**Kick-off: rear-mounted crop sprayer**

Mid-size farms with one tractor want to spray their own crops instead of waiting for a contractor. We will offer a tank sprayer that rides on the tractor's three-point hitch. Customers add their own pump and boom.

**Must fit**
- Hitch: ISO 730 category 2 pins, 28.6 mm below and 25.4 mm above. Lower points 870 to 900 mm apart, top point 450 mm above them.
- Boom: up to 150 kg, with its centre up to 300 mm behind our mounting.
- Pump hoses: 32 mm suction, 25 mm delivery. Spraying at 2 to 4 bar, peaks of 7 bar.
- Tractor supply: 12 V, 10 A at most.

**Must do**
- Carry at least 1,000 L of spray or liquid fertiliser (1.3 kg/L) and keep it stirred.
- Weigh no more than 300 kg empty.
- Stay within 2.5 m wide, and 2 m high when parked.
- Take 1.5 times its full load on rough ground without yielding.
- Give one person (1,200 N) a place to climb up and fill it, through an opening of at least 200 mm, with a handhold 800 to 1,100 mm above the feet that stands a 500 N push.
- Let the driver set pressure and switch three boom sections from the seat. Stirring may be set by hand.
- Let the tank be shut off by hand before a hose comes off.
- Carry at least 8 L of usable clean water for washing hands, and keep the manual dry.
- Park empty on a yard without a stand or tools.

It lives outdoors among fertiliser, pesticide, mud and sun.

**Business**
We expect 400 a year. It is a mid-priced machine, so cost matters, but not ahead of a sound frame. We are a farm-machinery fabricator. We can pay for one large mould, but not for press dies or injection moulds.

---

**What the hitch has to hold**

A full tank weighs about 15 kN. The lower links lift it and the top link stops it tipping back, so distance behind the pins costs as much as weight. Three cases size the frame: full tank with boom on rough ground, a man at the edge of his standing place, and the empty machine parked.

**The tank lies across the tractor**

A lengthways tank would be narrower. With the same section and cut to 1,000 L it is still about 1.56 m long, which puts its centre 0.75 m behind the lower pins. Laid across, the centre is 0.58 m behind them, and the boom stays close too. So the tank lies across: 1,778 mm long, 1,214 mm front to back and 762 mm high without its sump and filler land. The flat oval keeps the filler low. Its inside section is about 0.70 m², so 1.76 m of length gives 1,240 L; domed ends, grooves and pockets bring that to an estimated 1,140 L.

Stainless steel would resist the liquid, but some 6 m² of 2 mm sheet weighs 95 kg and takes the machine past 300 kg. HDPE with a 7 mm wall weighs about half that. Rotational moulding makes the closed shape in one mould, which is the one we can afford. It asks for an even wall and rounded edges. The filler and ports are cut afterwards.

**A soft tank on a hard frame**

Bolts through moulded feet would load a few spots of a plastic that creeps. Instead the belly rests in a 3 mm S355 skid rolled to the tank's own 860 mm radius. Two 102 mm polyester straps pass over the tank in moulded grooves, which stop it sliding endways. Each strap end weaves through a slotted steel anchor, and two M10 bolts draw it to the skid's flange with 40 mm of take-up. Two folded saddles under the skid bolt to the frame with four M12 bolts, in slots that absorb welding error.

**A portal and two tapered rails**

Two 76.2 mm square posts stand 895 mm apart behind the lower hitch points, with a cross tube on top for the top link. Each pin sits between two 12 mm plates, in double shear.

Moments about the lower pins are: tank 15 kN × 0.58 m, boom 1.47 kN × 1.77 m, man 1.2 kN × 0.50 m, own weight 2.5 kN × about 0.5 m. Divided by the 0.452 m to the top pin, the top link pulls about 29 kN, or 23 kN without a boom. Half of 29 kN acts 415 mm from each post, on a section of 41,200 mm³: 147 MPa, or 220 MPa at 1.5 times. That needs the 8 mm wall. The posts' 4.8 mm wall would bring the cross tube to about 315 MPa, too near the 355 MPa yield beside welded lugs.

A constant-depth channel would do for the rails, but bending falls towards the rear. Folded 5 mm S355 plate can taper, from 309 mm deep at the posts to 108 mm, and saves 3.6 kg a side. At the post the web alone stands at 7,500 N × 411 mm / 72,400 mm³ = 43 MPa from the tank. The load sits 74 mm outboard of the web, so the true peak is higher, an estimated 140 MPa. Gussets under the shelf carry that offset.

Two folded channels bolt to the rails and run back to uprights with slots for the boom's U-bolts.

**Somewhere to stand**

The platform hangs at one end of the tank, clear of boom and tractor. It is 762 by 298 mm, of 2.5 mm steel with 38 raised holes for grip. Two tapered arms carry it, and a cross brace takes their twist to the other rail. The arms stay 139 mm deep at the tip. Tapered to 78 mm, they would leave the handrail's lower clamps on overhanging plate, which a 500 N push would bend at 312 MPa. A bent 19 mm rod makes the step: each side carries 600 N × 120 mm on 673 mm³, or 107 MPa. If one side takes all the weight it is 214 MPa, against 235 MPa for its S235. The handrail is one bent square tube, clamped to the arms by U-bolts. It also carries a 10 L water can with a tap and the manual's canister.

**Legs that stay with the machine**

Loose stands get lost, and fixed legs drag through crop. Four channel legs therefore swing on sleeves clamped by M12 bolts. A 12 mm pin 63.5 mm from each pivot locks the leg upright or folded by 76°, and a hairpin keeps the pin in. No tools are needed.

Nobody may climb on until the machine is hitched, yet somebody will. On feet 85 mm square, a man at the platform's edge would tip it with 1,200 N × 0.59 m = 708 Nm against an estimated 960 Nm, and a side slope of about 3° would use that up. So each foot reaches 100 mm further out, which gains 3.7 kN × 0.1 m = 370 Nm. It is 12 mm S355 plate: with 3.2 kN on its outer edge it bends at 3,200 N × 118 mm / 2,040 mm³ = 185 MPa. All four feet are alike, and they fold clear of the arms.

**Liquid and controls**

Liquid leaves a sump through a quarter-turn ball valve screwed to the outlet's elbow, so no suction hose lies upstream of the shut-off. The pump returns it to a panel above the tank's front edge, in the driver's view: strainer, tee, motor-driven pressure valve and three solenoid valves. The tee feeds a hand valve and two agitators in the tank floor. Solenoids and motor together take 3 × 30 W + 6 W = 96 W, or 8 A. The panel hangs on a square stem that slides once two U-bolts are slackened.

**What we make and what we buy**

At 400 a year, laser cutting and folding need no dies of their own for each part. Plates get inside bends suited to their steel, up to 9.5 mm in 5 mm S355, and holes near a bend are drilled after folding. Tubes and channels are sawn; the handrail and step are bent. The platform's dimples come from the turret punch. Weldments are MIG welded in jigs and powder coated. Lid, water can, canister, valves, hoses and webbing are catalogue parts, because making them ourselves would need tools we cannot pay for.

**Order of assembly**

Weld and coat the steelwork. Bolt on the rear mounts, legs and skid. Fit outlet, agitators and lid ring to the tank and leak test it, then seat it and tension the straps. Connect the hoses underneath. Build the manifold on the bench and hang the panel. Add arms, platform, step and handrail, then water can, canister and lid, and test with water.

**Check against the brief**

- Hitch: met; holes 29.3 and 26.1 mm, lower centres 895 mm, top pin 452 mm above.
- Capacity: met by estimate, 1,140 L. Stirring: to be tested.
- Empty mass: estimated 265 kg; to be weighed.
- Size: met; 2,262 mm wide over the tap's lever, 1,798 mm high.
- 1.5 times full load, with boom: met in the cross tube, 220 MPa; the welded frame and saddles are to be tested.
- Person: climbing up is missed; the water can's bracket leaves 0.13 m beside the tank's end, so the can must move off the way in from the step. The step holds by calculation, though by under a tenth with the weight on one side; to be tested. A man on it puts 2,100 N × 542 mm on the rear arm, whose web alone (17,700 mm³) stands at 64 MPa; the arm's twist must still be worked out. Local stress in the rail with a man on the step is estimated at 200 MPa; to be tested.
- Handhold: height met, about 925 mm. The 500 N push is met by calculation only if both ends of the handrail share it: 250 N × 999 / 91 = 2.7 kN presses on each lower clamp, and the upper one pulls with 250 N more. The arm's flanges back the plate above and below both clamps, 136 mm apart, and the top one takes 2,030 N: 2,030 N × 30.5 mm / 317 mm³ = 195 MPa beside the upper bolt holes. A push at one end could bring up to 390 MPa, past the 355 MPa yield: the other end's share must be worked out, and the tip plates thickened if it is too small. To be tested.
- Filling: opening met, about 245 mm inside the thread. Reach missed: the lid's near edge is 0.72 m in from the tank's end and its centre 0.89 m, beyond an arm's reach. The filler must move towards the platform, which shifts ribs and perhaps a strap; reach is then to be tested.
- Hoses: met; 32 and 25 mm barbs. Pressure: the hoses are rated 10 bar; strainer, valves and fittings are to be tested at 7 bar. The suction valve narrows to 26 mm.
- Supply: met, 8 A. Seat controls: the valves are electric, but the cab's switches and gauge are a separate kit; met only once that is fitted, so one ships with every machine.
- Shut-off: met for the suction hose, though the handle is reached from under the tank. Missed for the agitator hoses, which have no valve at the tank: it must be emptied before one comes off. Each agitator needs a hand valve at the tank, and all three handles must work from beside the machine, not under a hanging load.
- Hand wash: about 9 L above the tap by estimate, with the can filled to the brim; to be measured. Manual: met, in a capped canister.
- Parking: met on level ground, empty.
- Weather and chemicals: coated steel and HDPE; life to be tested.
- Price: not costed.

Some weak spots stay open. The platform still lies outside the feet: a man at its edge tips the parked machine with 1,200 N × 0.49 m = 588 Nm against an estimated 1,210 Nm, and a side slope of about 7° would use that up. We must ask farms how steep their yards are; the feet may have to reach further. Strap bolts are set by turns and can be overtightened; the anchors yield at 2 kN × 355 / 215 = 3.3 kN and the skid's flange at an estimated 4 kN, twice the intended pull. The bolts need a stop. The agitation line has no check valve, so the tank can siphon back through it; one must be added. Floor fittings go in through the filler with a long tool.

The model that follows doesn't have the moved filler and water can, the agitators' hand valves, the check valve, the bolt stops or the handles at the side yet. Next:

1. Redraw the tank's top before its mould is ordered; release waits for it.
2. Redraw the tank valves and their handles, the check valve, the bolt stops and the water can's place. Work out the arm's twist and how the handrail's ends share a push, and ask about the yards' slope. Release waits for all of these too.
3. Order the cab kits; only delivery waits.

design.py (build123d, millimetres) builds the pieces and their assembly, and ends with product, the parts list, where each made piece names the folder of its shop programs. Its other words: bodies: what moves as one, the first standing still; joins: how the copies of a body hold; joints: a tree, each at 0 in the pose drawn; after: joints that move first; holds_by: the pair that keeps a setting, or hand, or load; cables: drawn only; order: each copy with the way it comes from, and how far; show: about six seconds of the product at work; stands: false if it is held, hung or bolted down; mounted: what a wall, door or bench holds; comes_out: pulls right out; bends: pressed aside as the other moves; in_place: wound, tied or threaded where it sits; carries: the load of its use; yearly: how many are made in a year; spec: the ratings, loads, sizes and flows of such a product. Part 1 of 3:

FILE: design.py
from functools import cache
from math import asin, cos, degrees, radians, sin, sqrt

from build123d import *


# Three-point-hitch sprayer. X runs along the tank, Y back from the posts' front faces.
# The pump, the boom, their hoses, the hitch pins and the cab's box with switches and gauge are separate kits.
SIDES = (1, -1)
X, Y, Z = Vector(1, 0, 0), Vector(0, 1, 0), Vector(0, 0, 1)
THIN, PLATE, THICK, LUG = 3, 5, 6, 12
S355_R = {2.5: 4, THIN: 6, PLATE: 9.5}  # inside radius of a cold bend in S355, by thickness
HOLE = {6: 6.6, 8: 9, 10: 11, 12: 13.5}
NUT = {6: (10, 4, 5.2, 7), 8: (13, 5.3, 6.8, 9.2), 10: (16, 6.4, 8.4, 11.4), 12: (18, 7.5, 10.8, 14.4)}  # flats, head, nut, locknut
WASHER = {6: (12, 6.4, 1.6), 8: (16, 8.4, 1.6), 10: (20, 10.5, 2), 12: (24, 13, 2.5)}  # outside, bore, thickness
NPT_HALF, NPT_1, NPT_1_25, NECK_THREAD = (21.3, 1.81), (33.4, 2.21), (42.2, 2.21), (50, 4)  # diameter, pitch
MAKE_UP = {NPT_HALF: 14, NPT_1: 17, NPT_1_25: 17}  # how far a taper thread enters, wrench tight, by ASME B1.20.1
PORT_DEPTH, SPARE = 22, 5  # room ahead of a thread and behind it, so that no joint meets a shoulder

# Mainframe
POST, POST_WALL, POST_R, POST_X, POST_FOOT, POST_TOP, POST_VENT = 76.2, 4.8, 9.5, 447.5, 382, 890, 8
CROSS_WALL, CROSS_R = 8, 12
FRAME_X, CROSS_Z = POST_X + POST / 2, POST_TOP + POST / 2
RAIL_Y, RAIL_TOP, RAIL_LENGTH, RAIL_WIDTH, RAIL_LIP, RAIL_DEPTH, RAIL_SLOPE = 11, 843, 914, 138, 44, 309, 12.4
RAIL_R, RAIL_CHORD, RAIL_CHORD_W, LIP_HOLES = S355_R[PLATE], (65, 925), 26, [(104, -24), (561, -24)]
GUSSET_YS, GUSSET_DEPTH, END_PLATE_L = (14.5, 487.5), 160, 280
CORNER_Y, CORNER_W, CORNER_DEPTHS, TOP_GUSSET, TOP_GUSSET_Z, CAP_L = 13, 127, (210, 83), 76, 25, 62
BRACE_Y, BRACE_Z, BRACE_H, BRACE_FLANGE = 555, 731, 127, 45  # carries the platform's moment across to the other rail
LOW_PIN, LOW_Y, LOW_Z, LOW_TOP = 29.3, -92, 476, 69  # category 2 lower link pin, 1-1/8 inch
TOP_PIN, TOP_Y, TOP_GAP, LUG_EDGE = 26.1, LOW_Y, 53, 38  # category 2 top link pin, 1 inch, and the 52 yoke of ISO 730
MOUNT_Y, MOUNT_END, MOUNT_Z, MOUNT_HEIGHT, MOUNT_WIDTH = 620, 1375, 789, 102, 76
UPRIGHT_H, UPRIGHT_OUT, UPRIGHT_LEG, BOOM_SLOT_X, BOOM_SLOT_ZS = 386, 12, 44, -22, (78, 152)
MOUNT_BOLTS = [(y, MOUNT_Z + z) for y in (660, 880) for z in (19.5, -19.5)]

# Legs
LEG_W, LEG_D, LEG_WALL, LEG_HEAD, FOOT, FOOT_OUT = 50, 38, 5, 20, 85, 100  # the feet reach this much further out, against tipping
SOCKET_GAP, SOCKET_NEAR, SOCKET_FAR, SOCKET_UP, SOCKET_DOWN = 52, 33, 82, 46, 84
LOCK_R, STOW, LEG_HOLE = 63.5, (76,), 12.8
SLEEVE, SLEEVE_WALL, SLEEVE_L, SLEEVE_HOLE = 20, 3.5, SOCKET_GAP - 0.4, 20.5  # the pivot bolt clamps it, and the leg swings on it
FRONT_PIVOT = (POST_X, POST + SOCKET_NEAR, POST_FOOT + SOCKET_DOWN)
REAR_PIVOT = (444, 1312, MOUNT_Z - MOUNT_HEIGHT / 2 - SOCKET_UP)
SOCKET_W = SOCKET_GAP + 2 * PLATE
PIN, PIN_LENGTH, PIN_HANDLE, PIN_BEND, PIN_R, PIN_HOLE, PIN_HOLE_AT = 12, 94, 55, 60, 20, 3.6, 12

# Tank: an oval of crown and side arcs, with domed ends
TANK = Vector(0, 487.5, 1270)
TANK_A, TANK_B, TANK_END, BARREL_END, WALL, R_CROWN = 607, 381, 889, 748, 7, 860
R_SIDE = (TANK_A**2 + TANK_B**2 - 2 * R_CROWN * TANK_B) / (2 * (TANK_A - R_CROWN))
KNUCKLE = degrees(asin((TANK_A - R_SIDE) / (R_CROWN - R_SIDE)))
RIM_R, ROOT_R = 22, 10  # every edge is rounded for the powder to lie evenly
RIB_FLOOR, RIB_PITCH, RIB_TOPS, RIB_LOW, RIB_UNDER = 36, 101.6, (18.5, 13.3, 0, 0), 78, (102, 135)
GROOVE_DEPTH, GROOVE_FLOOR = 8, 110
BLOCK_AT, BLOCK, POCKET_AT, POCKET = (747, 0, 0), (200, 184, 752), Vector(835, 200, -365), (200, 124, 300)
LAND_Z, LAND_R, FILL_R = TANK_B + 5, 235, 137
SUMP, OUTLET_HOLE, JET_X, JET_HOLE = (250, 200, 50), 57, 390, 33

# Lid: a screw lid in a ring, with a breather
LID_R, LID_TOP, LID_WALL, LID_THREAD = 165.5, 24, 4, (254, 8)
GRIP_H, GRIP_FOOT, GRIP_TOP, PAD_RADII = 27, (47, 132, 32), (48.5, 77, 29), (78, 108)  # a grip's sections: from, to and width
GASKET, SEAT = 6, 4  # soft sponge, free and squeezed
SKIRT_R, SKIRT_H, THREAD_DEPTH, GASKET_GROOVE = LID_THREAD[0] / 2, 28, 4, 2
SCREWS, SCREW_R, SCREW_PILOT, SCREW_BOSS, RING_FLOOR = 8, 149, 2.7, 8, 7
VENT_THREAD, VENT_NECK, VENT_GAP, VENT_R, FLOAT = (32, 2), 12, 3, 7, 20
CAGE_TOP, CAGE_FLOOR, CAGE_R, CAGE_DRAIN = -6, -38, 11, 5
FLOAT_Z = CAGE_FLOOR + sqrt(FLOAT**2 / 4 - CAGE_DRAIN**2)
FLOAT_LIFT = CAGE_TOP - sqrt(FLOAT**2 / 4 - VENT_R**2) - FLOAT_Z

# Skid, straps and anchors
SKID_RUN, SKID_BEND, SKID_FLANGE, SKID_HOLE_AT, SKID_BOLT_X, SADDLE_Y, SADDLE_W = 12, 75, 42, 25, 560, 368, 100
SKID_SLOTS = (165, 241, 317)
STRAP_X, STRAP_W, STRAP_T, TAKE_UP = 548, 102, 2, 40
ANCHOR_W, ANCHOR_L, ANCHOR_H, ANCHOR_R, ANCHOR_HOLE, ANCHOR_PITCH, ANCHOR_SLOTS = 130, 94, 38, S355_R[PLATE], 22, 50, (38, 58, 78)
UNDER, OVER, LAYER = -STRAP_T / 2, PLATE + STRAP_T / 2, STRAP_T + 0.2
WEAVE = [(ANCHOR_SLOTS[k] + y, z) for k, y, zs in (  # the webbing's way
    (2, 2, (UNDER, OVER + LAYER)), (0, 0, (OVER + LAYER, UNDER)), (1, 0, (UNDER, OVER)), (2, -2, (OVER, UNDER - LAYER))) for z in zs]

# Stem and control panel
STEM, STEM_WALL, STEM_Y, STEM_LENGTH, STEM_Z, STEM_ANGLE, STEM_BOLT_Y = 31.75, 2, -23, 914, 1667, 19, 331
STEM_FOOT, STEM_SEAT, HEAD_W, HEAD_LEG, HEAD_HOLE = (230, 14), (140, 64, 48), 102, 57, (28.5, 37)
PANEL_X, PANEL_Z, PANEL_W, PANEL_DEPTH, PANEL_BOLT = -STRAP_X, 1635, 458, 148, 38
BACK_Y = STEM_Y - PLATE - THIN
FACE_Y, FACE_LOW, FACE_TOP, SIDE_BOLT_X = BACK_Y - PANEL_DEPTH - THIN, 1544, 1798, 205
BACK_H, SIDE_H, PANEL_LIP, LIP_HOLE_Y, FACE_LIP = 146, 127, 32, -18, 38
FACE_SLOTS, FACE_HOLES, GAUGE_HOLE = [(77 + 64 * k, 20) for k in range(3)], [(-85, 120), (-111, 43), (-11, 29)], (-158, 113)
PIPE_Y, PIPE_Z, BRACKET_X, BRACKET_BOLT = -235, 1680, (-666, -444), 31
BRACKET_FOOT, BRACKET_REACH, BRACKET_H = 45, 85, 54
EARS, EAR_D, EAR_L = [(-24, 19), (-24, -19)], 13, 16  # strainer and motor valve are screwed to their brackets by two ears each
STRAINER_X, TEE_X, MOTOR_X, OUTLET_X, HAND_Z = -600, -484, -374, -324, 1583
BANK, BANK_PITCH, BANK_BOLT_Z, COIL, LOOP_R = Vector(-544, -100, 1743), 74, 1692, Vector(0, 40, -75), 88
GROMMET, SOCKET, SOCKET_THREAD = Vector(-395, FACE_Y, 1735), Vector(-715, BACK_Y, 1600), (20, 1.5)
ELBOW_DROP, ELBOW_OUT, BARB, HOSE_OUT = 30, 24, 36, {19: 29, 25: 36}
VALVE_PORT, VALVE_END, JET_TEE_Y, JET_BEND = 40, 45, 305, 115
CLIP_X, CLIP_H, GROMMET_HOLE = -650, 36, 38  # the feed hose's clip under the panel
GUIDE, GUIDE_W, WEB_HOLE_Z = Vector(-825, 300, 822), 64, 700  # its guide, and its hole through the rail

# Platform, step and handrail
ARM_YS, ARM_TOP, ARM_END, ARM_DEPTHS, ARM_HOLE_Y, ARM_BOLT_ZS = (97, 554), 795, 1139, (197, 130), 30, (770, 680)
ARM_X, ARM_FLANGES, ARM_ROOT, ARM_TIP = FRAME_X + PLATE + THICK, (45, 45), (-25, 62, 228), (-3, 63, 145)  # end plates: from, to and height
DECK, DECK_W, DECK_L, DECK_H, DECK_T, DECK_LIP = Vector(928, 409, ARM_TOP), 298, 762, 51, 2.5, 35
DECK_BOLT_X, DECK_FIT, STEP_BOLT_X = 130, 0.6, 89
DIMPLE, DIMPLE_H, DIMPLE_HOLE, DIMPLE_PITCH = 22, 5, 14, 76.2
DIMPLES = [((row - 1.5) * DIMPLE_PITCH, (k - 4.5 + row % 2 / 2) * DIMPLE_PITCH) for row in range(4) for k in range(10 - row % 2)]
STEP_ROD, STEP_W, STEP_DROP, STEP_SLANT, STEP_LEAN, STEP_R, STEP_UP = 19, 222, 58, 285, 25, 30, 30
GUARD, GUARD_WALL, GUARD_R, GUARD_FOOT, GUARD_HEIGHT, GUARD_BOLT_ZS = 25.4, 3, 76, 556, 1206, (763, 672)
GUARD_X, GUARD_YS = ARM_END + THICK + GUARD / 2, [y + ARM_HOLE_Y for y in ARM_YS]
GUARD_SPAN = GUARD_YS[1] - GUARD_YS[0]

# Hand-wash tank and manual canister
WASH = Vector(GUARD_X, GUARD_YS[1] + GUARD / 2, 1234)
WASH_W, WASH_H, WASH_T, WASH_JOG, WASH_ROWS, CRADLE_X, CRADLE_R = 292, 204, 2.5, 12, (29, 105, 181), 77, 8
WASH_PAD, WASH_LIP, WASH_R, WASH_SLOT_X, CRADLE_W, CRADLE_LEGS = 42, 42, 12, 18, 25, (166, 146)
JUG_L, JUG_W, JUG_H, JUG_R, JUG_WALL, JUG_BANDS, JUG_WAIST, JUG_PLAY = 282, 214, 224, 30, 2, (84, 52), 3, 4
WELL, WELL_Z, JUG_GRIP, JUG_NECK, JUG_PIPS = (40, 104, 168), -6, (12, 24), -56, 66  # the well for neck and grip: deep, wide and high
JUG = Vector(0, WASH_JOG + WASH_T + (JUG_W + JUG_PLAY) / 2, JUG_H / 2 - CRADLE_R)
CROSS_BAR = Vector(0, JUG.Y + (JUG_W + JUG_PLAY) / 2 + THICK, 70)
TIE_W, TIE_T, TIE_TOP, TIE_EYE, TIE_PAD = 20, 5, JUG.Z + JUG_H / 2 - JUG_WAIST, (24, 16), 8  # the rubber strap; its eye's length and height
HOOK_Y, HOOK_W, HOOK_FOOT, HOOK_TOP = 14, 6, 188, 241
HOOK_BARB = 2  # ramped, and no deeper than the strap's eye can move towards the handrail
CAN_R, CAN_H, CAN_WALL, CAN_CAP, COLLAR, CAN_THREAD = 38, 296, 2.5, 102, 268, (80, 4)
BAND_R, BAND_T, BAND_GAP, BAND_TURN, BAND_Z, CAN_CLAMP_ZS = 39.5, 1.5, 10, 45, 1388, (1453, 1338)
CAN = Vector(GUARD_X - 10, GUARD_YS[0] + GUARD / 2 + PLATE + BAND_T + BAND_R, 1222)


def at(origin, z=Z, x=None):
    return Location(Plane(origin, x_dir=x, z_dir=z))


def facing(side, x, y, z):
    """A place on the +X side, or the like one on the -X side, turned half round."""
    return Location((side * x, y, z), (0, 0, 90 - 90 * side))


def bent(points, t, radius=None):
    """The section of a bent sheet, from the corners of its middle line."""
    with BuildSketch() as s:
        with BuildLine():
            FilletPolyline(points, radius=radius or 1.5 * t)
        trace(line_width=t)
    return s.sketch


def bend(edge, width, t, angle=90, r=None):
    """Adds a bend to a plate's edge (a plane on its underside, y outward), and gives the plane of the flange."""
    axis = Axis(edge.from_local_coords((0, 0, t + (r or t) if angle > 0 else -(r or t))), edge.x_dir * (1 if angle > 0 else -1))
    revolve(edge * Location((0, 0, t / 2), (90, 0, 0)) * Face.make_rect(width, t), axis, abs(angle))
    turn = lambda v: v.rotate(Axis((0, 0, 0), axis.direction), abs(angle))
    return Plane(axis.position + turn(edge.origin - axis.position), edge.x_dir, turn(edge.z_dir))


def flange(edge, width, t, flat, r=None):
    with BuildSketch(bend(edge, width, t, r=r)) as s:
        Rectangle(width, flat, align=(Align.CENTER, Align.MIN))
    extrude(s.sketch, t)


def rod(d, start, end, mode=Mode.ADD, sides=0):
    """Adds or cuts a round (or a hexagon, d across its flats) between two points."""
    with BuildSketch(Plane(start, z_dir=Vector(end) - start)) as s:
        RegularPolygon(d / 2, sides, major_radius=False) if sides else Circle(d / 2)
    extrude(s.sketch, (Vector(end) - start).length, mode=mode)


def bore(d, start, end):
    rod(d, start, end, Mode.SUBTRACT)


def drill(plane, d, points, depth=THICK, slot=0):
    """Holes, or slots along the plane's x, to this depth on both sides of the plane."""
    with BuildSketch(plane) as s:
        with Locations(*points):
            SlotOverall(slot, d) if slot else Circle(d / 2)
    extrude(s.sketch, depth, both=True, mode=Mode.SUBTRACT)


def turned(*profile):
    with BuildSketch(Plane.XZ) as s:
        Polygon(*profile, align=None)
    revolve(s.sketch.faces(), Axis.Z)


def box_section(size, wall, r):
    with BuildSketch() as s:
        RectangleRounded(size, size, r)
        offset(amount=-wall, mode=Mode.SUBTRACT)
    return s.sketch


def rounded_box(centre, size, r, grow=0):
    with BuildPart() as p:
        with Locations(centre):
            Box(*(v + 2 * grow for v in size))
        fillet(edges(), r + grow)
    return p.part


def pair(x, y=0):
    return [(x, y), (-x, y)]


# Mainframe

def make_post():
    with BuildPart() as p:
        extrude(box_section(POST, POST_WALL, POST_R), POST_TOP - POST_FOOT)
    return p.part


def make_cross_tube():
    with BuildPart() as p:
        extrude(Plane.YZ * box_section(POST, CROSS_WALL, CROSS_R), FRAME_X, both=True)
        drill(Plane.XY.offset(-POST / 2), POST_VENT, pair(POST_X), CROSS_WALL + 1)  # vents into the posts
    return p.part


def make_corner_gusset():
    with BuildPart() as p:
        with BuildSketch(Plane.XZ):
            Polygon((0, 0), (-CORNER_W, 0), (-CORNER_W, -CORNER_DEPTHS[1]), (0, -CORNER_DEPTHS[0]), align=None)
        extrude(amount=THICK / 2, both=True)
    return p.part


def make_end_plate():
    low, high = -3.5, POST_TOP + POST - RAIL_TOP  # it stands on the rail's bend
    with BuildPart() as p:
        with BuildSketch(Plane.YZ):
            Polygon((0, low), (END_PLATE_L, low), (POST, high), (0, high), align=None)
        extrude(amount=PLATE / 2, both=True)
    return p.part


def make_rail(side=1):
    slope, lip, shift = Y.rotate(Axis.X, RAIL_SLOPE), RAIL_WIDTH - PLATE / 2, Vector(RAIL_Y, RAIL_TOP)
    with BuildPart() as p:
        section = bent([(PLATE / 2, -RAIL_DEPTH), (PLATE / 2, -PLATE / 2), (lip, -PLATE / 2), (lip, -RAIL_LIP)], PLATE, RAIL_R + PLATE / 2)
        extrude(Plane.XZ * section, RAIL_LENGTH, Y)
        split(bisect_by=Plane((0, 0, -RAIL_DEPTH), z_dir=X.cross(slope)))
        lower_edge = Plane(Vector(PLATE, 0, -RAIL_DEPTH) + slope * sum(RAIL_CHORD) / 2, slope, -X)
        flange(lower_edge, RAIL_CHORD[1] - RAIL_CHORD[0], PLATE, RAIL_CHORD_W, RAIL_R)
        bolts = MOUNT_BOLTS + [(y + ARM_HOLE_Y, z) for y in ARM_YS for z in ARM_BOLT_ZS]
        drill(Plane.YZ, HOLE[12], [Vector(b) - shift for b in bolts])
        drill(Plane.YZ.offset(lip), HOLE[10], LIP_HOLES)
        drill(Plane.XY, HOLE[12], [(SKID_BOLT_X - FRAME_X, TANK.Y - RAIL_Y + s * y) for y in SKID_SLOTS for s in SIDES], slot=32)
        if side < 0:
            drill(Plane.YZ, GROMMET_HOLE, [Vector(GUIDE.Y, WEB_HOLE_Z) - shift])
            mirror(about=Plane.YZ, mode=Mode.REPLACE)
    return p.part


def make_left_rail():
    return make_rail(-1)


def make_rail_gusset():
    out = RAIL_WIDTH - PLATE
    with BuildPart() as p:
        with BuildSketch(Plane.XZ):
            Polygon((PLATE, -PLATE), (PLATE, -GUSSET_DEPTH), (out, -RAIL_LIP), (out, -PLATE), align=None)
            fillet(vertices().group_by(Axis.Y)[-1], RAIL_R)
        extrude(amount=PLATE / 2, both=True)
    return p.part


def make_hose_guide():
    reach, r = -GUIDE.X - FRAME_X - RAIL_WIDTH, GUIDE_W / 2
    with BuildPart() as p:  # keeps the feed hose off the skid's edge
        with BuildSketch():
            Circle(r)
            Rectangle(reach, GUIDE_W, align=(Align.MIN, Align.CENTER))
            Circle(GROMMET_HOLE / 2, mode=Mode.SUBTRACT)
        extrude(amount=PLATE)
    return p.part


def make_cross_brace():
    z = (BRACE_H - THIN) / 2
    with BuildPart() as p:
        extrude(Plane.YZ * bent([(BRACE_FLANGE, z), (0, z), (0, -z), (-BRACE_FLANGE, -z)], THIN), FRAME_X, X, both=True)
    return p.part


def clevis_plate(back, top, pin, r):
    with BuildPart() as p:
        with BuildSketch(Plane.YZ):
            with Locations((-LUG_EDGE, -LUG_EDGE)):
                Rectangle(LUG_EDGE + back, LUG_EDGE + top, align=Align.MIN)
            fillet(vertices().group_by(Axis.X)[0], r)
            Circle(pin / 2, mode=Mode.SUBTRACT)
        extrude(amount=LUG / 2, both=True)
    return p.part


def make_lower_clevis_plate():
    return clevis_plate(RAIL_Y - LOW_Y, LOW_TOP, LOW_PIN, 22)


def make_top_clevis_plate():
    return clevis_plate(-TOP_Y, LUG_EDGE, TOP_PIN, 19)


def make_clevis_cap():
    with BuildPart() as p:
        Box(POST + 1.5 * LUG, CAP_L, THICK, align=(Align.CENTER, Align.MAX, Align.MIN))
    return p.part


def make_top_gusset():
    with BuildPart() as p:
        with BuildSketch():
            Polygon((0, 0), (0, -TOP_GUSSET), (TOP_GUSSET, 0), align=None)
        extrude(amount=THICK / 2, both=True)
    return p.part


# Legs and rear mounts. Sockets and legs have their origin on the pivot.

SOCKET_HOLES = [(0, 0), *((LOCK_R * sin(radians(a)), -LOCK_R * cos(radians(a))) for a in (0, *STOW))]
SOCKET_PATH = [(s * (SOCKET_GAP + PLATE) / 2, z) for s in SIDES for z in (-SOCKET_DOWN, SOCKET_UP - PLATE / 2)[::s]]


def make_front_socket():
    with BuildPart() as p:
        extrude(Plane.XZ.offset(SOCKET_NEAR) * bent(SOCKET_PATH, PLATE), SOCKET_NEAR + SOCKET_FAR, Y)
        drill(Plane.YZ, LEG_HOLE, SOCKET_HOLES, SOCKET_W)
    return p.part


def make_rear_socket_plate():
    with BuildPart() as p:
        with BuildSketch(Plane.YZ):
            with Locations((-SOCKET_NEAR, -SOCKET_DOWN)):
                Rectangle(SOCKET_NEAR + SOCKET_FAR, SOCKET_UP + SOCKET_DOWN, align=Align.MIN)
        extrude(amount=PLATE / 2, both=True)
        drill(Plane.YZ, LEG_HOLE, SOCKET_HOLES)
    return p.part


def leg(pivot):
    with BuildPart() as p:
        with BuildSketch(Plane.XY.offset(LEG_HEAD)):
            Rectangle(LEG_W, LEG_D)
            with Locations((0, LEG_WALL)):
                Rectangle(LEG_W - 2 * LEG_WALL, LEG_D, mode=Mode.SUBTRACT)
        extrude(amount=LUG - pivot[2] - LEG_HEAD)
        for d, hole in zip((SLEEVE_HOLE, LEG_HOLE), SOCKET_HOLES):
            drill(Plane.YZ, d, [hole], LEG_W)
    return p.part


def make_front_leg():
    return leg(FRONT_PIVOT)


def make_rear_leg():
    return leg(REAR_PIVOT)


def make_pivot_sleeve():
    with BuildPart() as p:
        with BuildSketch(Plane.YZ):
            Circle(SLEEVE / 2)
            Circle(SLEEVE / 2 - SLEEVE_WALL, mode=Mode.SUBTRACT)
        extrude(amount=SLEEVE_L / 2, both=True)
    return p.part

def make_foot():
    with BuildPart() as p:
        with BuildSketch():
            RectangleRounded(FOOT + FOOT_OUT, FOOT, 10)
        extrude(amount=LUG)
    return p.part


PIN_PATH = [Vector(), Z * PIN_LENGTH, Z * PIN_LENGTH + Z.rotate(Axis.Y, PIN_BEND) * PIN_HANDLE]


def make_leg_pin():
    with BuildPart() as p:
        with BuildLine():
            FilletPolyline(PIN_PATH, radius=PIN_R)
        with BuildSketch():
            Circle(PIN / 2)
        sweep()
        chamfer(faces().filter_by(GeomType.PLANE).edges(), 1)
        drill(Plane.YZ, PIN_HOLE, [(0, PIN_HOLE_AT)], PIN)
    return p.part


def make_mount():
    x, z, r = -PLATE / 2, (MOUNT_HEIGHT - PLATE) / 2, S355_R[PLATE] + PLATE / 2
    with BuildPart() as p:
        extrude(Plane.XZ * bent([(-MOUNT_WIDTH, z), (x, z), (x, -z), (-MOUNT_WIDTH, -z)], PLATE, r), MOUNT_END - MOUNT_Y, Y)
        drill(Plane.YZ, HOLE[12], [(y - MOUNT_Y, z - MOUNT_Z) for y, z in MOUNT_BOLTS])
    return p.part

def make_upright():
    x = -MOUNT_WIDTH - 11
    with BuildPart() as p:
        extrude(bent([(UPRIGHT_OUT, THICK / 2), (x, THICK / 2), (x, -UPRIGHT_LEG)], THICK, 11), UPRIGHT_H / 2, Z, both=True)
        fillet(edges().filter_by(Axis.Y).group_by(Axis.X)[-1] + edges().filter_by(Axis.X).group_by(Axis.Y)[0], 32)
        drill(Plane.XZ, HOLE[10], [(BOOM_SLOT_X, s * z) for z in BOOM_SLOT_ZS for s in SIDES], slot=30)  # for the boom carrier's U-bolts
    return p.part


# Tank. A place on the oval is named by the angle of its normal from the top, positive to the rear.

def outward(angle):
    return Vector(sin(radians(angle)), cos(radians(angle)))


def oval_arc(angle):
    if KNUCKLE < abs(angle) < 180 - KNUCKLE:
        return Vector((TANK_A - R_SIDE) * (1 if angle > 0 else -1), 0), R_SIDE
    return Vector(0, (TANK_B - R_CROWN) * (1 if abs(angle) < 90 else -1)), R_CROWN


def on_oval(angle, out=0):
    centre, r = oval_arc(angle)
    return centre + outward(angle) * (r + out)


def spans(start=KNUCKLE - 180, end=KNUCKLE + 180):
    marks = [start, *(k for k in (KNUCKLE - 180, -KNUCKLE, KNUCKLE, 180 - KNUCKLE) if start < k < end), end]
    return [(a, (a + b) / 2, b) for a, b in zip(marks, marks[1:])]


def across(point, angle):
    """The upright plane through the oval's normal, looking along the oval."""
    return Plane(Plane.YZ.from_local_coords(point), -X, Plane.YZ.from_local_coords(outward(angle + 90)))


@cache
def groove(floor, inset, *ends):
    """What a groove takes from the tank: all round, or between two round ends."""
    r, station = ROOT_R + inset, lambda a: across(on_oval(a, -GROOVE_DEPTH - inset), a)
    with BuildSketch() as section:
        with Locations((0, r)):
            SlotCenterToCenter(floor, 2 * r)
            Rectangle(floor + 2 * r, r + 5, align=(Align.CENTER, Align.MIN))
    with BuildPart() as p:
        for a, mid, b in spans(*ends):
            with BuildSketch(station(a)):
                add(section.sketch)
            revolve(axis=Axis(Plane.YZ.from_local_coords(oval_arc(mid)[0]), -X), revolution_arc=b - a)
        for place, way in zip(map(station, ends), SIDES):
            with BuildSketch(place):
                add(section.sketch)
                split(bisect_by=Plane.YZ)
            revolve(axis=Axis(place.origin, way * place.y_dir), revolution_arc=180)
    return p.part


@cache
def tank_form(inset):
    """The tank's outside, or with inset = WALL its inside."""
    sag = TANK_END - BARREL_END
    r_up, r_across = ((h * h + sag * sag) / (2 * sag) for h in (TANK_B, TANK_A))
    with BuildPart() as dome:
        with BuildSketch(Plane.XZ):
            with Locations((BARREL_END - 50, 0)):
                Rectangle(500, 2 * TANK_B + 20, align=(Align.MIN, Align.CENTER))
            with Locations((TANK_END - r_up, 0)):
                Circle(r_up - inset, mode=Mode.SUBTRACT)
        revolve(axis=Axis((TANK_END - r_across, 0, 0), Z), revolution_arc=30)
        mirror(about=Plane.XZ)
    grooves = [Pos(s * STRAP_X, 0, 0) * groove(GROOVE_FLOOR, inset) for s in SIDES]
    for k, top in enumerate(RIB_TOPS, 1):
        upper = [(top, RIB_LOW), (-RIB_LOW, -top)] if top else [(-RIB_LOW, RIB_LOW)]
        for ends in upper + [RIB_UNDER, (-RIB_UNDER[1], -RIB_UNDER[0])]:
            grooves += [Pos(s * k * RIB_PITCH, 0, 0) * groove(RIB_FLOOR, inset, *ends) for s in SIDES]
    with BuildPart() as p:
        with BuildSketch(Plane.YZ):
            with BuildLine():
                for span in spans():
                    ThreePointArc(*(on_oval(a, -inset) for a in span))
            make_face()
        extrude(amount=TANK_END + 10)
        add(dome.part, mode=Mode.SUBTRACT)
        fillet(edges(Select.NEW), RIM_R - inset)
        add(rounded_box(BLOCK_AT, BLOCK, RIM_R, -inset))  # upper and lower end block
        fillet(edges(Select.NEW), ROOT_R + inset)
        add([rounded_box((POCKET_AT.X, s * POCKET_AT.Y, POCKET_AT.Z), POCKET, 20, inset) for s in SIDES], mode=Mode.SUBTRACT)  # fitting pockets
        fillet(edges(Select.NEW), RIM_R - inset)
        mirror(about=Plane.YZ)
        with BuildPart():
            with Locations((0, 0, LAND_Z - 50)):
                Cylinder(LAND_R - inset, 100 - 2 * inset)
            fillet(edges(), RIM_R - inset)
            add(rounded_box((0, 0, -TANK_B), (*SUMP[:2], 2 * SUMP[2]), RIM_R, -inset))
        fillet(edges(Select.NEW), ROOT_R + inset)
        add(grooves, mode=Mode.SUBTRACT)
        fillet(edges(Select.NEW), RIM_R - inset)
    return p.part


RING_SCREWS = [tuple(outward((k + 0.5) * 360 / SCREWS) * SCREW_R)[:2] for k in range(SCREWS)]
FLOOR_PORTS = [(OUTLET_HOLE, Vector(0, 0, -TANK_B - SUMP[2])), *((JET_HOLE, Vector(s * JET_X, 0, -TANK_B)) for s in SIDES)]


def make_tank():
    with BuildPart() as p:
        add(tank_form(0))
        add(tank_form(WALL), mode=Mode.SUBTRACT)
        with BuildPart(mode=Mode.SUBTRACT):
            bore_top = Plane.XY.offset(LAND_Z - WALL)
            with Locations(bore_top):
                Cylinder(FILL_R, 4 * WALL)
                with Locations(*RING_SCREWS):
                    Cylinder(SCREW_PILOT / 2, 4 * WALL)
            for d, port in FLOOR_PORTS:
                with Locations(port):
                    Cylinder(d / 2, 4 * WALL)
    return p.part


# The bought lid. Ring and lid have their origin on the tank's land, the breather on the lid's top.

def gasket(outer, inner, holes=()):
    with BuildPart() as p:
        with BuildSketch():
            Circle(outer)
            Circle(inner, mode=Mode.SUBTRACT)
            for hole in holes:
                with Locations(hole):
                    Circle(SCREW_BOSS / 2 + 0.5, mode=Mode.SUBTRACT)
        extrude(amount=GASKET)
    return p.part


LID_UNDER, SKIRT_LOW, RING_IN = LID_TOP - LID_WALL, LID_TOP - LID_WALL - SKIRT_H, LID_R - 4


def make_ring_gasket():
    return gasket(RING_IN - 1, FILL_R + 1, RING_SCREWS)


def make_lid_gasket():
    return gasket(FILL_R, SKIRT_R - GASKET_GROOVE)


def make_lid_ring():
    out, neck, rim = LID_R - 1, FILL_R - 1, LID_UNDER - 0.5
    with BuildPart() as p:
        turned((SKIRT_R, SKIRT_LOW), (neck, SKIRT_LOW), (neck, SEAT), (RING_IN, SEAT), (RING_IN, 0), (out, 0), (out, rim), (RING_IN, rim),
               (RING_IN, RING_FLOOR), (neck, RING_FLOOR), (neck, LID_UNDER - SEAT), (SKIRT_R, LID_UNDER - SEAT))
        with Locations(*RING_SCREWS):  # bosses that set the gasket's squeeze
            Cylinder(SCREW_BOSS / 2, SEAT, align=(Align.CENTER, Align.CENTER, Align.MIN))
        drill(Plane.XY, 4, RING_SCREWS, RING_FLOOR)
    return p.part


def make_lid():
    r, neck, inside, root = VENT_THREAD[0] / 2, LID_TOP - VENT_NECK, SKIRT_R - THREAD_DEPTH - LID_WALL, SKIRT_R - GASKET_GROOVE
    with BuildPart() as p:
        turned((r, neck), (r + LID_WALL, neck), (r + LID_WALL, LID_UNDER), (inside, LID_UNDER), (inside, SKIRT_LOW), (SKIRT_R, SKIRT_LOW),
               (SKIRT_R, LID_UNDER - GASKET), (root, LID_UNDER - GASKET), (root, LID_UNDER),
               (LID_R, LID_UNDER), (LID_R, LID_TOP - 1), (LID_R - 1, LID_TOP), (r, LID_TOP))
        with BuildSketch(Plane.XY.offset(LID_TOP)):  # pad for the label
            Circle(PAD_RADII[1])
            Circle(PAD_RADII[0], mode=Mode.SUBTRACT)
            Polygon((0, 0), *pair(75, 130), align=None, mode=Mode.INTERSECT)
        extrude(amount=0.6)
        for s in SIDES:  # two grips
            for z, (near, far, wide) in ((LID_UNDER, GRIP_FOOT), (LID_TOP + GRIP_H, GRIP_TOP)):
                with BuildSketch(Plane.XY.offset(z)), Locations((s * (near + far) / 2, 0)):
                    Rectangle(far - near, wide)
            loft()
    return p.part


def make_vent_cap():
    """Air enters under the hood and passes above the ball. Liquid floats the ball onto its seat."""
    r, roof, cage, foot = VENT_THREAD[0] / 2, 22.5, CAGE_R + 2.5, CAGE_FLOOR - 2
    with BuildPart() as p:
        turned((VENT_R, roof), (VENT_R, CAGE_TOP), (CAGE_R, CAGE_TOP), (CAGE_R, CAGE_FLOOR), (CAGE_DRAIN, CAGE_FLOOR), (CAGE_DRAIN, foot),
               (cage, foot), (cage, -VENT_NECK), (r, -VENT_NECK), (r, 0), (r + 4, 0), (r + 4, 2), (VENT_R + 3, 2), (VENT_R + 3, roof))
        for plane in (Plane.XZ, Plane.YZ):  # windows above and below the seat
            drill(plane, 9, [(0, roof - 7), (0, -VENT_NECK - 6)], r)
        turned((27.5, VENT_GAP), (27, 19), (23, 25), (2.5, 25), (2.2, 24.2), (0, 24.2), (0, roof), (21.7, roof), (24.5, 18), (25, VENT_GAP))
    return p.part


def make_vent_ball():
    with BuildPart() as p:  # hollow, half as heavy as water
        Sphere(FLOAT / 2)
    return p.part


# Skid, anchors and straps, about the tank's centre

SKID_CORNER = on_oval(180 - KNUCKLE, THIN / 2) + outward(90 - KNUCKLE) * SKID_RUN
FLANGE_ANGLE = 90 - KNUCKLE + SKID_BEND
SKID_HOLE = SKID_CORNER + outward(FLANGE_ANGLE) * SKID_HOLE_AT


def anchor_place(heel, angle, way):
    """An anchor whose short leg points along this normal, and whose long leg runs this way round the oval; then its twin in front."""
    plane = across(heel, angle)
    rear = at(plane.origin, plane.y_dir, X * way)
    return [rear, Rot(0, 0, 180) * rear]


END_ANCHORS = anchor_place(SKID_HOLE - outward(FLANGE_ANGLE) * ANCHOR_HOLE + outward(FLANGE_ANGLE - 90) * (TAKE_UP + THIN / 2), FLANGE_ANGLE, -1)
STEM_ANCHORS = anchor_place(on_oval(STEM_ANGLE), STEM_ANGLE, 1)


def make_skid():
    half, r = [SKID_CORNER, SKID_CORNER + outward(FLANGE_ANGLE) * SKID_FLANGE], R_CROWN + THIN / 2
    low, fold = (0, R_CROWN - TANK_B - r / cos(radians(KNUCKLE))), S355_R[THIN] + THIN / 2
    section = bent([*((-q.X, q.Y) for q in half[::-1]), low, *half], THIN, [fold, r, fold])
    with BuildPart() as p:
        extrude(Plane.YZ * section, BARREL_END, X, both=True)
        fillet([e for e in edges() if e.length < THIN + 0.1 and abs(e.center().Y) > half[1].X - 1], 12)
        for x, length, width in ((0, SUMP[0] + 50, SUMP[1] + 64), (JET_X, 120, 130), (-JET_X, 120, 130)):  # for sump and agitators
            with BuildSketch(Plane.YZ.offset(x)):
                Polygon((0, R_CROWN - TANK_B), *pair(-width / 2, -TANK_B - SUMP[2]), align=None)
            extrude(amount=length / 2, both=True, mode=Mode.SUBTRACT)
        for place in END_ANCHORS:
            plane = Plane(place * Location((0, -TAKE_UP, ANCHOR_HOLE), (90, 0, 0)))
            drill(plane, HOLE[10], [(x + d, 0) for x in (STRAP_X, -STRAP_X) for d, _ in pair(ANCHOR_PITCH / 2)])
    return p.part


def make_saddle():
    """A pan whose webs and wings are cut to the skid."""
    axis, r = Vector(0, 0, TANK.Z + R_CROWN - TANK_B - RAIL_TOP), R_CROWN + THIN  # the skid's underside
    with BuildPart() as p:
        with BuildSketch():
            Rectangle(SADDLE_W, 2 * SADDLE_Y)
        extrude(amount=PLATE)
        for s in SIDES:
            with BuildSketch(bend(Plane((s * SADDLE_W / 2, 0, 0), -Y * s, Z), 2 * SADDLE_Y - 12, PLATE)):
                Trapezoid(2 * SADDLE_Y - 12, 130, 52, align=(Align.CENTER, Align.MIN))
                with Locations((0, axis.Z - 2 * PLATE)):
                    Circle(r, mode=Mode.SUBTRACT)
            extrude(amount=PLATE)
            wing = bend(Plane((0, s * SADDLE_Y, 0), X * s, Z), SADDLE_W - 12, PLATE, 78)
            to_axis = axis - wing.from_local_coords((0, 0, PLATE))
            along = to_axis.dot(wing.y_dir)
            with BuildSketch(wing):
                Rectangle(SADDLE_W - 12, along - sqrt(along**2 - to_axis.length**2 + r * r), align=(Align.CENTER, Align.MIN))
            extrude(amount=PLATE)
        drill(Plane.XY, HOLE[12], [(0, s * y) for y in SKID_SLOTS for s in SIDES])  # the spare ones drain it through the rail's slots
    return p.part


def make_anchor():
    with BuildPart() as p:  # the strap's 2 kN bends the webs beside its slots to 215 MPa
        section = bent([(ANCHOR_L, PLATE / 2), (PLATE / 2, PLATE / 2), (PLATE / 2, ANCHOR_H)], PLATE, ANCHOR_R + PLATE / 2)
        extrude(Plane.YZ * section, ANCHOR_W / 2, X, both=True)
        fillet(edges().filter_by(Axis.Z).group_by(Axis.Y)[-1] + edges().filter_by(Axis.Y).group_by(Axis.Z)[-1], 12)
        drill(Plane.XY, 8, [(0, y) for y in ANCHOR_SLOTS], slot=STRAP_W + 4)
        drill(Plane.XZ, HOLE[10], pair(ANCHOR_PITCH / 2, ANCHOR_HOLE))
    return p.part


def make_strap(stem=False):
    """Webbing that lies in its groove and is woven through the anchors."""
    lie, knots = STRAP_T / 2 - GROOVE_DEPTH, lambda place: [Plane.YZ.to_local_coords((place * Pos(0, *q)).position) for q in WEAVE]

    def meets(point, start, end):
        angles = (start + (end - start) * k / 500 for k in range(501))
        return min(angles, key=lambda a: abs((point - on_oval(a, lie)).dot(outward(a))))

    def round_tank(start, end):
        arcs = [(oval_arc(mid)[1] + lie, mid, radians(b - mid)) for _, mid, b in spans(start, end)]
        return [(on_oval(mid, lie + r / cos(half) - r), r - 1) for r, mid, half in arcs]

    end, middle = knots(END_ANCHORS[0]), knots(STEM_ANCHORS[0])
    low = meets(end[-1], 90, FLANGE_ANGLE - 15)
    path = [(end[0] + outward(low - 90) * 70, 0), *((q, 1.5) for q in end)]
    if stem:
        path += round_tank(meets(middle[0], STEM_ANGLE + 6, 60), low)[::-1] + [(q, 1.5) for q in middle]
    top = meets(middle[-1], 0, STEM_ANGLE + 4) if stem else KNUCKLE
    path += round_tank(top, low)[::-1] * (not stem)
    path += round_tank(-top, top) + [(Vector(-q.X, q.Y), r) for q, r in path[::-1]]
    with BuildPart() as p:
        extrude(Plane.YZ * bent([q for q, _ in path], STRAP_T, [r for _, r in path[1:-1]]), STRAP_W / 2, X, both=True)
    return p.part


# Stem and control panel

def make_stem_bracket():
    """About its anchor's heel."""
    lean, rise = radians(STEM_ANGLE), STEM_Z - TANK.Z - on_oval(STEM_ANGLE).Y
    web = (rise - 2 * THIN + THIN * sin(lean)) / cos(lean) - 2 * THIN
    with BuildPart() as p:
        with Locations((0, -2 * THIN)):
            Box(*STEM_FOOT, THIN, align=(Align.CENTER, Align.MAX, Align.MIN))
        wall = bend(Plane((0, -2 * THIN, 0)), STEM_FOOT[0], THIN)
        top = bend(wall.shift_origin(wall.from_local_coords((0, web))), STEM_SEAT[0], THIN, STEM_ANGLE - 90)
        for plane, near, far, length in ((wall, STEM_FOOT[0], STEM_SEAT[0], web), (top, *STEM_SEAT)):
            with BuildSketch(plane):
                Polygon(*pair(-near / 2), *pair(far / 2, length), align=None)
            extrude(amount=THIN)
        drill(Plane.XZ, HOLE[10], pair(ANCHOR_PITCH / 2, ANCHOR_HOLE))
        drill(top, HOLE[8], pair(STEM / 2 + 4, STEM_BOLT_Y - (STEM_ANCHORS[0] * top.location).position.Y))
    return p.part


def make_stem():
    with BuildPart() as p:
        extrude(Plane.XZ * box_section(STEM, STEM_WALL, 2 * STEM_WALL), STEM_LENGTH, Y)
    return p.part


HEAD_BOLTS = [q for z in (PANEL_BOLT, -PANEL_BOLT) for q in pair(PANEL_BOLT, z)]
SIDE_BOLTS = [q for z in (PANEL_BOLT, -PANEL_BOLT) for q in pair(SIDE_BOLT_X, z)]
BRACKET_BOLTS = [(x - BRACKET_BOLT, PIPE_Z) for x in BRACKET_X]
BANK_BOLTS = [(BANK.X - k * BANK_PITCH, BANK_BOLT_Z) for k in (0, 1)]


def make_stem_head():
    top = STEM_Z + STEM - PANEL_Z + 1.5 * PLATE
    with BuildPart() as p:
        extrude(Plane.YZ * bent([(-PLATE / 2, -HEAD_LEG), (-PLATE / 2, top), (HEAD_LEG, top)], PLATE), HEAD_W / 2, X, both=True)
        drill(Plane.XZ, HOLE[8], HEAD_BOLTS)
        drill(Plane.XY.offset(top), HOLE[8], pair(*HEAD_HOLE))
    return p.part


def make_panel_back():
    z = (BACK_H - THIN) / 2
    with BuildPart() as p:
        extrude(Plane.YZ * bent([(-PANEL_LIP, z), (THIN / 2, z), (THIN / 2, -z), (-PANEL_LIP, -z)], THIN), PANEL_W / 2, X, both=True)
        drill(Plane.XZ, HOLE[8], HEAD_BOLTS + SIDE_BOLTS)
        drill(Plane.XY.offset(z), HOLE[8], pair(SIDE_BOLT_X, LIP_HOLE_Y))
        drill(Plane.XY.offset(-z), HOLE[8], [(CLIP_X - PANEL_X, LIP_HOLE_Y)])
        drill(Plane.XZ, SOCKET_THREAD[0] + 0.5, [(SOCKET.X - PANEL_X, SOCKET.Z - PANEL_Z)])
    return p.part


def make_panel_side():
    x, y, lip = -SIDE_BOLT_X - 15.5, (PANEL_DEPTH - THIN) / 2, 15.5 - SIDE_BOLT_X
    with BuildPart() as p:
        extrude(bent([(lip, y), (x, y), (x, -y), (lip, -y)], THIN), SIDE_H / 2, Z, both=True)
        drill(Plane.XZ, HOLE[8], SIDE_BOLTS[1::2], PANEL_DEPTH)
    return p.part


def make_panel_face():
    top, shift = FACE_TOP - PANEL_Z - THIN / 2, Vector(PANEL_X, PANEL_Z)
    with BuildPart() as p:
        extrude(Plane.YZ * bent([(THIN / 2, FACE_LOW - PANEL_Z), (THIN / 2, top), (FACE_LIP, top)], THIN), PANEL_W / 2, X, both=True)
        fillet(edges().filter_by(Axis.Y).group_by(Axis.Z)[0] + edges().filter_by(Axis.Z).group_by(Axis.Y)[-1], 13)
        drill(Plane.XY.offset(top), 10, FACE_SLOTS, slot=32)
        drill(Plane.XZ, 27, [GAUGE_HOLE])
        drill(Plane.XZ, HOLE[8], SIDE_BOLTS + FACE_HOLES)
        drill(Plane.XZ, HOLE[8], [Vector(q) - shift for q in BRACKET_BOLTS], slot=HOLE[8] + 2 * SPARE)  # for the pipe joints' make-up
        drill(Plane.XZ, HOLE[6], [Vector(q) - shift for q in BANK_BOLTS])
        drill(Plane.XZ, 12, [Vector(GROMMET.X, GROMMET.Z) - shift])
    return p.part


def make_pipe_bracket():
    with BuildPart() as p:
        extrude(bent([(-BRACKET_FOOT, -THIN / 2), (-THIN / 2, -THIN / 2), (-THIN / 2, -BRACKET_REACH)], THIN), BRACKET_H / 2, Z, both=True)
        fillet(edges().filter_by(Axis.X).group_by(Axis.Y)[0], 6)
        drill(Plane.XZ, HOLE[8], [(-BRACKET_BOLT, 0)])
        drill(Plane.YZ, 37, [(PIPE_Y - FACE_Y, 0)])  # clear of the 1 inch NPT nipple
        drill(Plane.YZ, HOLE[6], [(PIPE_Y - FACE_Y + y, z) for y, z in EARS])
    return p.part


# Platform, step and handrail

def make_arm():
    length, (root, tip), r = ARM_END - ARM_X, ARM_DEPTHS, S355_R[THIN]
    slope, top = Vector(length, 0, root - tip), -r - THIN
    with BuildPart() as p:
        with BuildSketch(Plane.XZ):
            Polygon((0, top), (0, -root), (length, -tip), (length, top), align=None)
        extrude(amount=-THIN)
        flange(Plane((length / 2, 0, top), -X, Y), length, THIN, ARM_FLANGES[0], r)
        flange(Plane((slope - slope.normalized()) / 2 - Z * root, slope, Y), slope.length - THIN, THIN, ARM_FLANGES[1], r)
        drill(Plane.XY, HOLE[10], [(DECK.X - ARM_X + x, ARM_HOLE_Y) for x, _ in pair(DECK_BOLT_X)], slot=25)
    return p.part

def arm_plate(front, back, height, d, holes):
    with BuildPart() as p:
        with BuildSketch(Plane.YZ), Locations((front, 0)):
            RectangleRounded(back - front, height, 4, align=(Align.MIN, Align.MAX))
        extrude(amount=THICK)
        drill(Plane.YZ, d, [(ARM_HOLE_Y + y, z - ARM_TOP) for y, z in holes])
    return p.part


def make_arm_root():
    return arm_plate(*ARM_ROOT, HOLE[12], [(0, z) for z in ARM_BOLT_ZS])


def make_arm_tip():
    return arm_plate(*ARM_TIP, HOLE[6], [q for z in GUARD_BOLT_ZS for q in pair(GUARD / 2 + 3, z)])

def make_platform():
    x, low, high, r = (DECK_W - DECK_T) / 2, DECK_T / 2, DECK_H - DECK_T / 2, DIMPLE / 2
    half = [(DECK_W / 2 - DECK_LIP, low), (x, low), (x, high)]
    with BuildPart() as p:
        extrude(Plane.XZ * bent(half + [(-u, v) for u, v in half[::-1]], DECK_T, S355_R[DECK_T] + DECK_T / 2), DECK_L / 2, Y, both=True)
        for z, mode in ((DECK_H, Mode.ADD), (DECK_H - DECK_T, Mode.SUBTRACT)):
            with Locations((0, 0, z)), Locations(*DIMPLES):
                Cone(r + DIMPLE_H, r, DIMPLE_H, align=(Align.CENTER, Align.CENTER, Align.MIN), mode=mode)
        drill(Plane.XY.offset(DECK_H), DIMPLE_HOLE, DIMPLES)
        drill(Plane.XY, HOLE[10], [q for y in GUARD_YS for q in pair(DECK_BOLT_X, y - DECK.Y)])
    return p.part


def make_platform_end():
    with BuildPart() as p:
        with BuildSketch(Plane.XZ), Locations((0, DECK_FIT / 2)):  # it lies against the tread, with play at the sides and lips
            RectangleRounded(DECK_W - 2 * DECK_T - DECK_FIT, DECK_H - 2 * DECK_T - DECK_FIT, S355_R[DECK_T])
        extrude(amount=THICK / 2, both=True)
        drill(Plane.XZ, HOLE[12], pair(STEP_BOLT_X))
    return p.part


STEP_PATH = [Vector(STEP_W / 2, 0, 0), Vector(STEP_W / 2, 0, -STEP_DROP), Vector(STEP_W / 2, 0, -STEP_DROP) - Z.rotate(Axis.X, STEP_LEAN) * STEP_SLANT]
STEP_PATH += [Vector(-q.X, q.Y, q.Z) for q in STEP_PATH[::-1]]
GUARD_PATH = [Vector(0, y, z) for y, z in ((0, 0), (0, GUARD_HEIGHT), (GUARD_SPAN, GUARD_HEIGHT), (GUARD_SPAN, 0))]


def make_step():
    with BuildPart() as p:
        with BuildLine():
            FilletPolyline(STEP_PATH, radius=STEP_R)
        with BuildSketch(Plane(STEP_PATH[0])):
            Circle(STEP_ROD / 2)
        sweep()
    return p.part


def make_step_tab():
    with BuildPart() as p:
        with BuildSketch(Plane.XZ), Locations((8, 0)):
            RectangleRounded(54, 44, 3)
        extrude(amount=THICK / 2, both=True)
        drill(Plane.XZ, HOLE[12], [(0, 0)])
    return p.part


def make_handrail():
    with BuildPart() as p:
        with BuildLine():
            FilletPolyline(GUARD_PATH, radius=GUARD_R)
        sweep(box_section(GUARD, GUARD_WALL, 1.5 * GUARD_WALL))
    return p.part


# Hand-wash tank, about the bracket's lower edge on the handrail; canister, about its floor

def make_wash_bracket():
    x, y = (WASH_W - WASH_T) / 2, WASH_JOG + WASH_T / 2
    half = [(WASH_PAD, WASH_T / 2), (WASH_PAD + WASH_JOG, y), (x, y), (x, y + WASH_LIP)]
    with BuildPart() as p:
        extrude(bent([(-u, v) for u, v in half[::-1]] + half, WASH_T, [WASH_R, *[1.5 * WASH_T] * 4, WASH_R]), WASH_H, Z)
        drill(Plane.XZ, HOLE[6], [q for z in WASH_ROWS for q in pair(WASH_SLOT_X, z)], slot=20)
    return p.part


def make_cradle_bar():
    front, back, low = WASH_JOG - THICK / 2, CROSS_BAR.Y - THICK / 2, -CRADLE_R - THICK / 2
    with BuildPart() as p:
        section = bent([(front, CRADLE_LEGS[0]), (front, low), (back, low), (back, CRADLE_LEGS[1])], THICK, CRADLE_R + THICK / 2)
        extrude(Plane.YZ * section, CRADLE_W / 2, X, both=True)
    return p.part


def make_cross_bar():
    with BuildPart() as p:
        Box(2 * CRADLE_X + 15, THICK, CRADLE_W, align=(Align.CENTER, Align.MIN, Align.CENTER))
        drill(Plane.XZ, 6, [(0, 0)])
    return p.part


def make_strap_hook():
    front, back, barb = HOOK_Y - HOOK_W / 2, HOOK_Y + HOOK_W / 2, TIE_TOP + TIE_EYE[1] + 1
    with BuildPart() as p:
        with BuildSketch(Plane.YZ):
            Polygon((WASH_T, HOOK_FOOT), (back, HOOK_FOOT), (back, HOOK_TOP), (front - HOOK_BARB, HOOK_TOP), (front - HOOK_BARB, barb + HOOK_BARB),
                    (front, barb), (front, TIE_TOP), (WASH_T, TIE_TOP), align=None)
            fillet(vertices().group_by(Axis.Y)[-1], 3)
        extrude(amount=PLATE / 2, both=True)
    return p.part


def make_wash_strap():
    """Bought rubber, stretched by a sixth. Its rear eye stays bolted on; its front eye is pulled off the hook by hand to free the can."""
    top, back, bar, r = TIE_TOP + TIE_T / 2, JUG.Y + JUG_W / 2 - JUG_WAIST, CROSS_BAR + Y * THICK, JUG_R + TIE_T / 2
    path = [(HOOK_Y, top), (back - 2.5, top), (bar.Y + TIE_T / 2, bar.Z + CRADLE_W), (bar.Y + TIE_T / 2, bar.Z)]
    with BuildPart() as p:
        extrude(Plane.YZ * bent(path, TIE_T, r), TIE_W / 2, X, both=True)
        add(rounded_box((0, HOOK_Y, TIE_TOP + TIE_EYE[1] / 2), (TIE_W + 4, *TIE_EYE), 2))
        rod(TIE_W + 4, bar, bar + Y * TIE_PAD)
        bore(HOLE[6], bar, bar + Y * TIE_PAD)
        drill(Plane.XY.offset(TIE_TOP), HOOK_W + 1, [(0, HOOK_Y)], TIE_EYE[1])
    return p.part


def jug_form(inset):
    floor = JUG_L / 2 - WELL[0]
    with BuildPart() as p:
        add(rounded_box((0, 0, -JUG_WAIST / 2), (JUG_L - 40, JUG_W - 2 * JUG_WAIST, JUG_H - JUG_WAIST), JUG_R, -inset))
        for s, length in zip(SIDES, JUG_BANDS):  # the two end bands
            with BuildPart():
                add(rounded_box((0, 0, 0), (JUG_L, JUG_W, JUG_H), JUG_R, -inset))
                split(bisect_by=Plane(X * s * (JUG_L / 2 - length + inset), z_dir=X * s))
                fillet(faces().sort_by(Axis((0, 0, 0), X * s))[0].edges(), 3 - inset)
        add(rounded_box((JUG_L / 2, 0, WELL_Z), (2 * WELL[0], *WELL[1:]), 12, inset), mode=Mode.SUBTRACT)
        rod(NECK_THREAD[0] - 2 * inset, (floor - 5, 0, JUG_NECK), (JUG_L / 2 + 17, 0, JUG_NECK))
    return p.part


def make_wash_tank():
    """A bought can, which is carried by its grip and filled through its neck."""
    end, floor, top = JUG_L / 2, JUG_L / 2 - WELL[0], WELL_Z + WELL[2] / 2
    with BuildPart() as p:
        add(jug_form(0))
        rod(NECK_THREAD[0] + 6, (floor, 0, JUG_NECK), (end + 2, 0, JUG_NECK))
        with BuildSketch(Plane.XZ):  # the grip bridges the well
            near, low = end - JUG_GRIP[0], JUG_NECK + NECK_THREAD[0] / 2
            Polygon((near - 4, top + 1), (end - 4, top + 1), (end + 2, low + 18), (end - 4, low), (near - 14, low), (near + 2, low + 24), align=None)
        extrude(amount=JUG_GRIP[1] / 2, both=True)
        with Locations(Plane.YZ.offset(end)), GridLocations(2 * JUG_PIPS, 2 * JUG_PIPS, 2, 2):  # pips for stacking
            Cone(7, 3, 4)
        add(jug_form(JUG_WALL), mode=Mode.SUBTRACT)
    return p.part


def ribs(r, width, low, high):
    """Adds six ribs, with their crests at this radius."""
    with BuildSketch(Plane.XY.offset(low)) as s, PolarLocations(r - 1.2, 6, 15):
        Rectangle(2.4, width)
    extrude(s.sketch, high - low)


def make_canister():
    r, inside = CAN_THREAD[0] / 2, CAN_R - CAN_WALL
    with BuildPart() as p:
        turned((0, 0), (CAN_R - 3, 0), (CAN_R, 3), (CAN_R, COLLAR), (r, COLLAR), (r, CAN_H), (inside, CAN_H), (inside, CAN_WALL), (0, CAN_WALL))
        ribs(BAND_R - 0.1, 6, 18, COLLAR - 12)
    return p.part


def make_canister_cap():
    r, out, seat, roof = CAN_THREAD[0] / 2, CAN_THREAD[0] / 2 + CAN_WALL, CAN_H - COLLAR, CAN_CAP - CAN_WALL
    with BuildPart() as p:
        turned((r, 0), (out + 1.5, 0), (out + 1.5, 6), (out, 8), (out, CAN_CAP - 4), (out - 4, CAN_CAP), (0, CAN_CAP),
               (0, roof), (CAN_R - 2, roof), (CAN_R, roof - 2), (CAN_R, seat), (r, seat))
        ribs(out + 1.5, 8, 28, 72)
        with BuildSketch(Plane.XZ), Locations((0, CAN_CAP + 3)):  # eye for a tether
            RectangleRounded(12, 10, 3)
            Circle(2, mode=Mode.SUBTRACT)
        extrude(amount=3, both=True)
    return p.part


def make_canister_strip():
    with BuildPart() as p:
        with BuildSketch(Plane.XZ):
            RectangleRounded(25, CAN_CLAMP_ZS[0] - CAN_CLAMP_ZS[1] + 30, 4)
        extrude(amount=-PLATE)
    return p.part


BAND_ROOT = outward(90 - BAND_GAP) * (BAND_R + BAND_T / 2)
BAND_EAR = BAND_ROOT + outward(180 - BAND_GAP) * 4.5
BAND_BOLT = BAND_EAR + X * 14
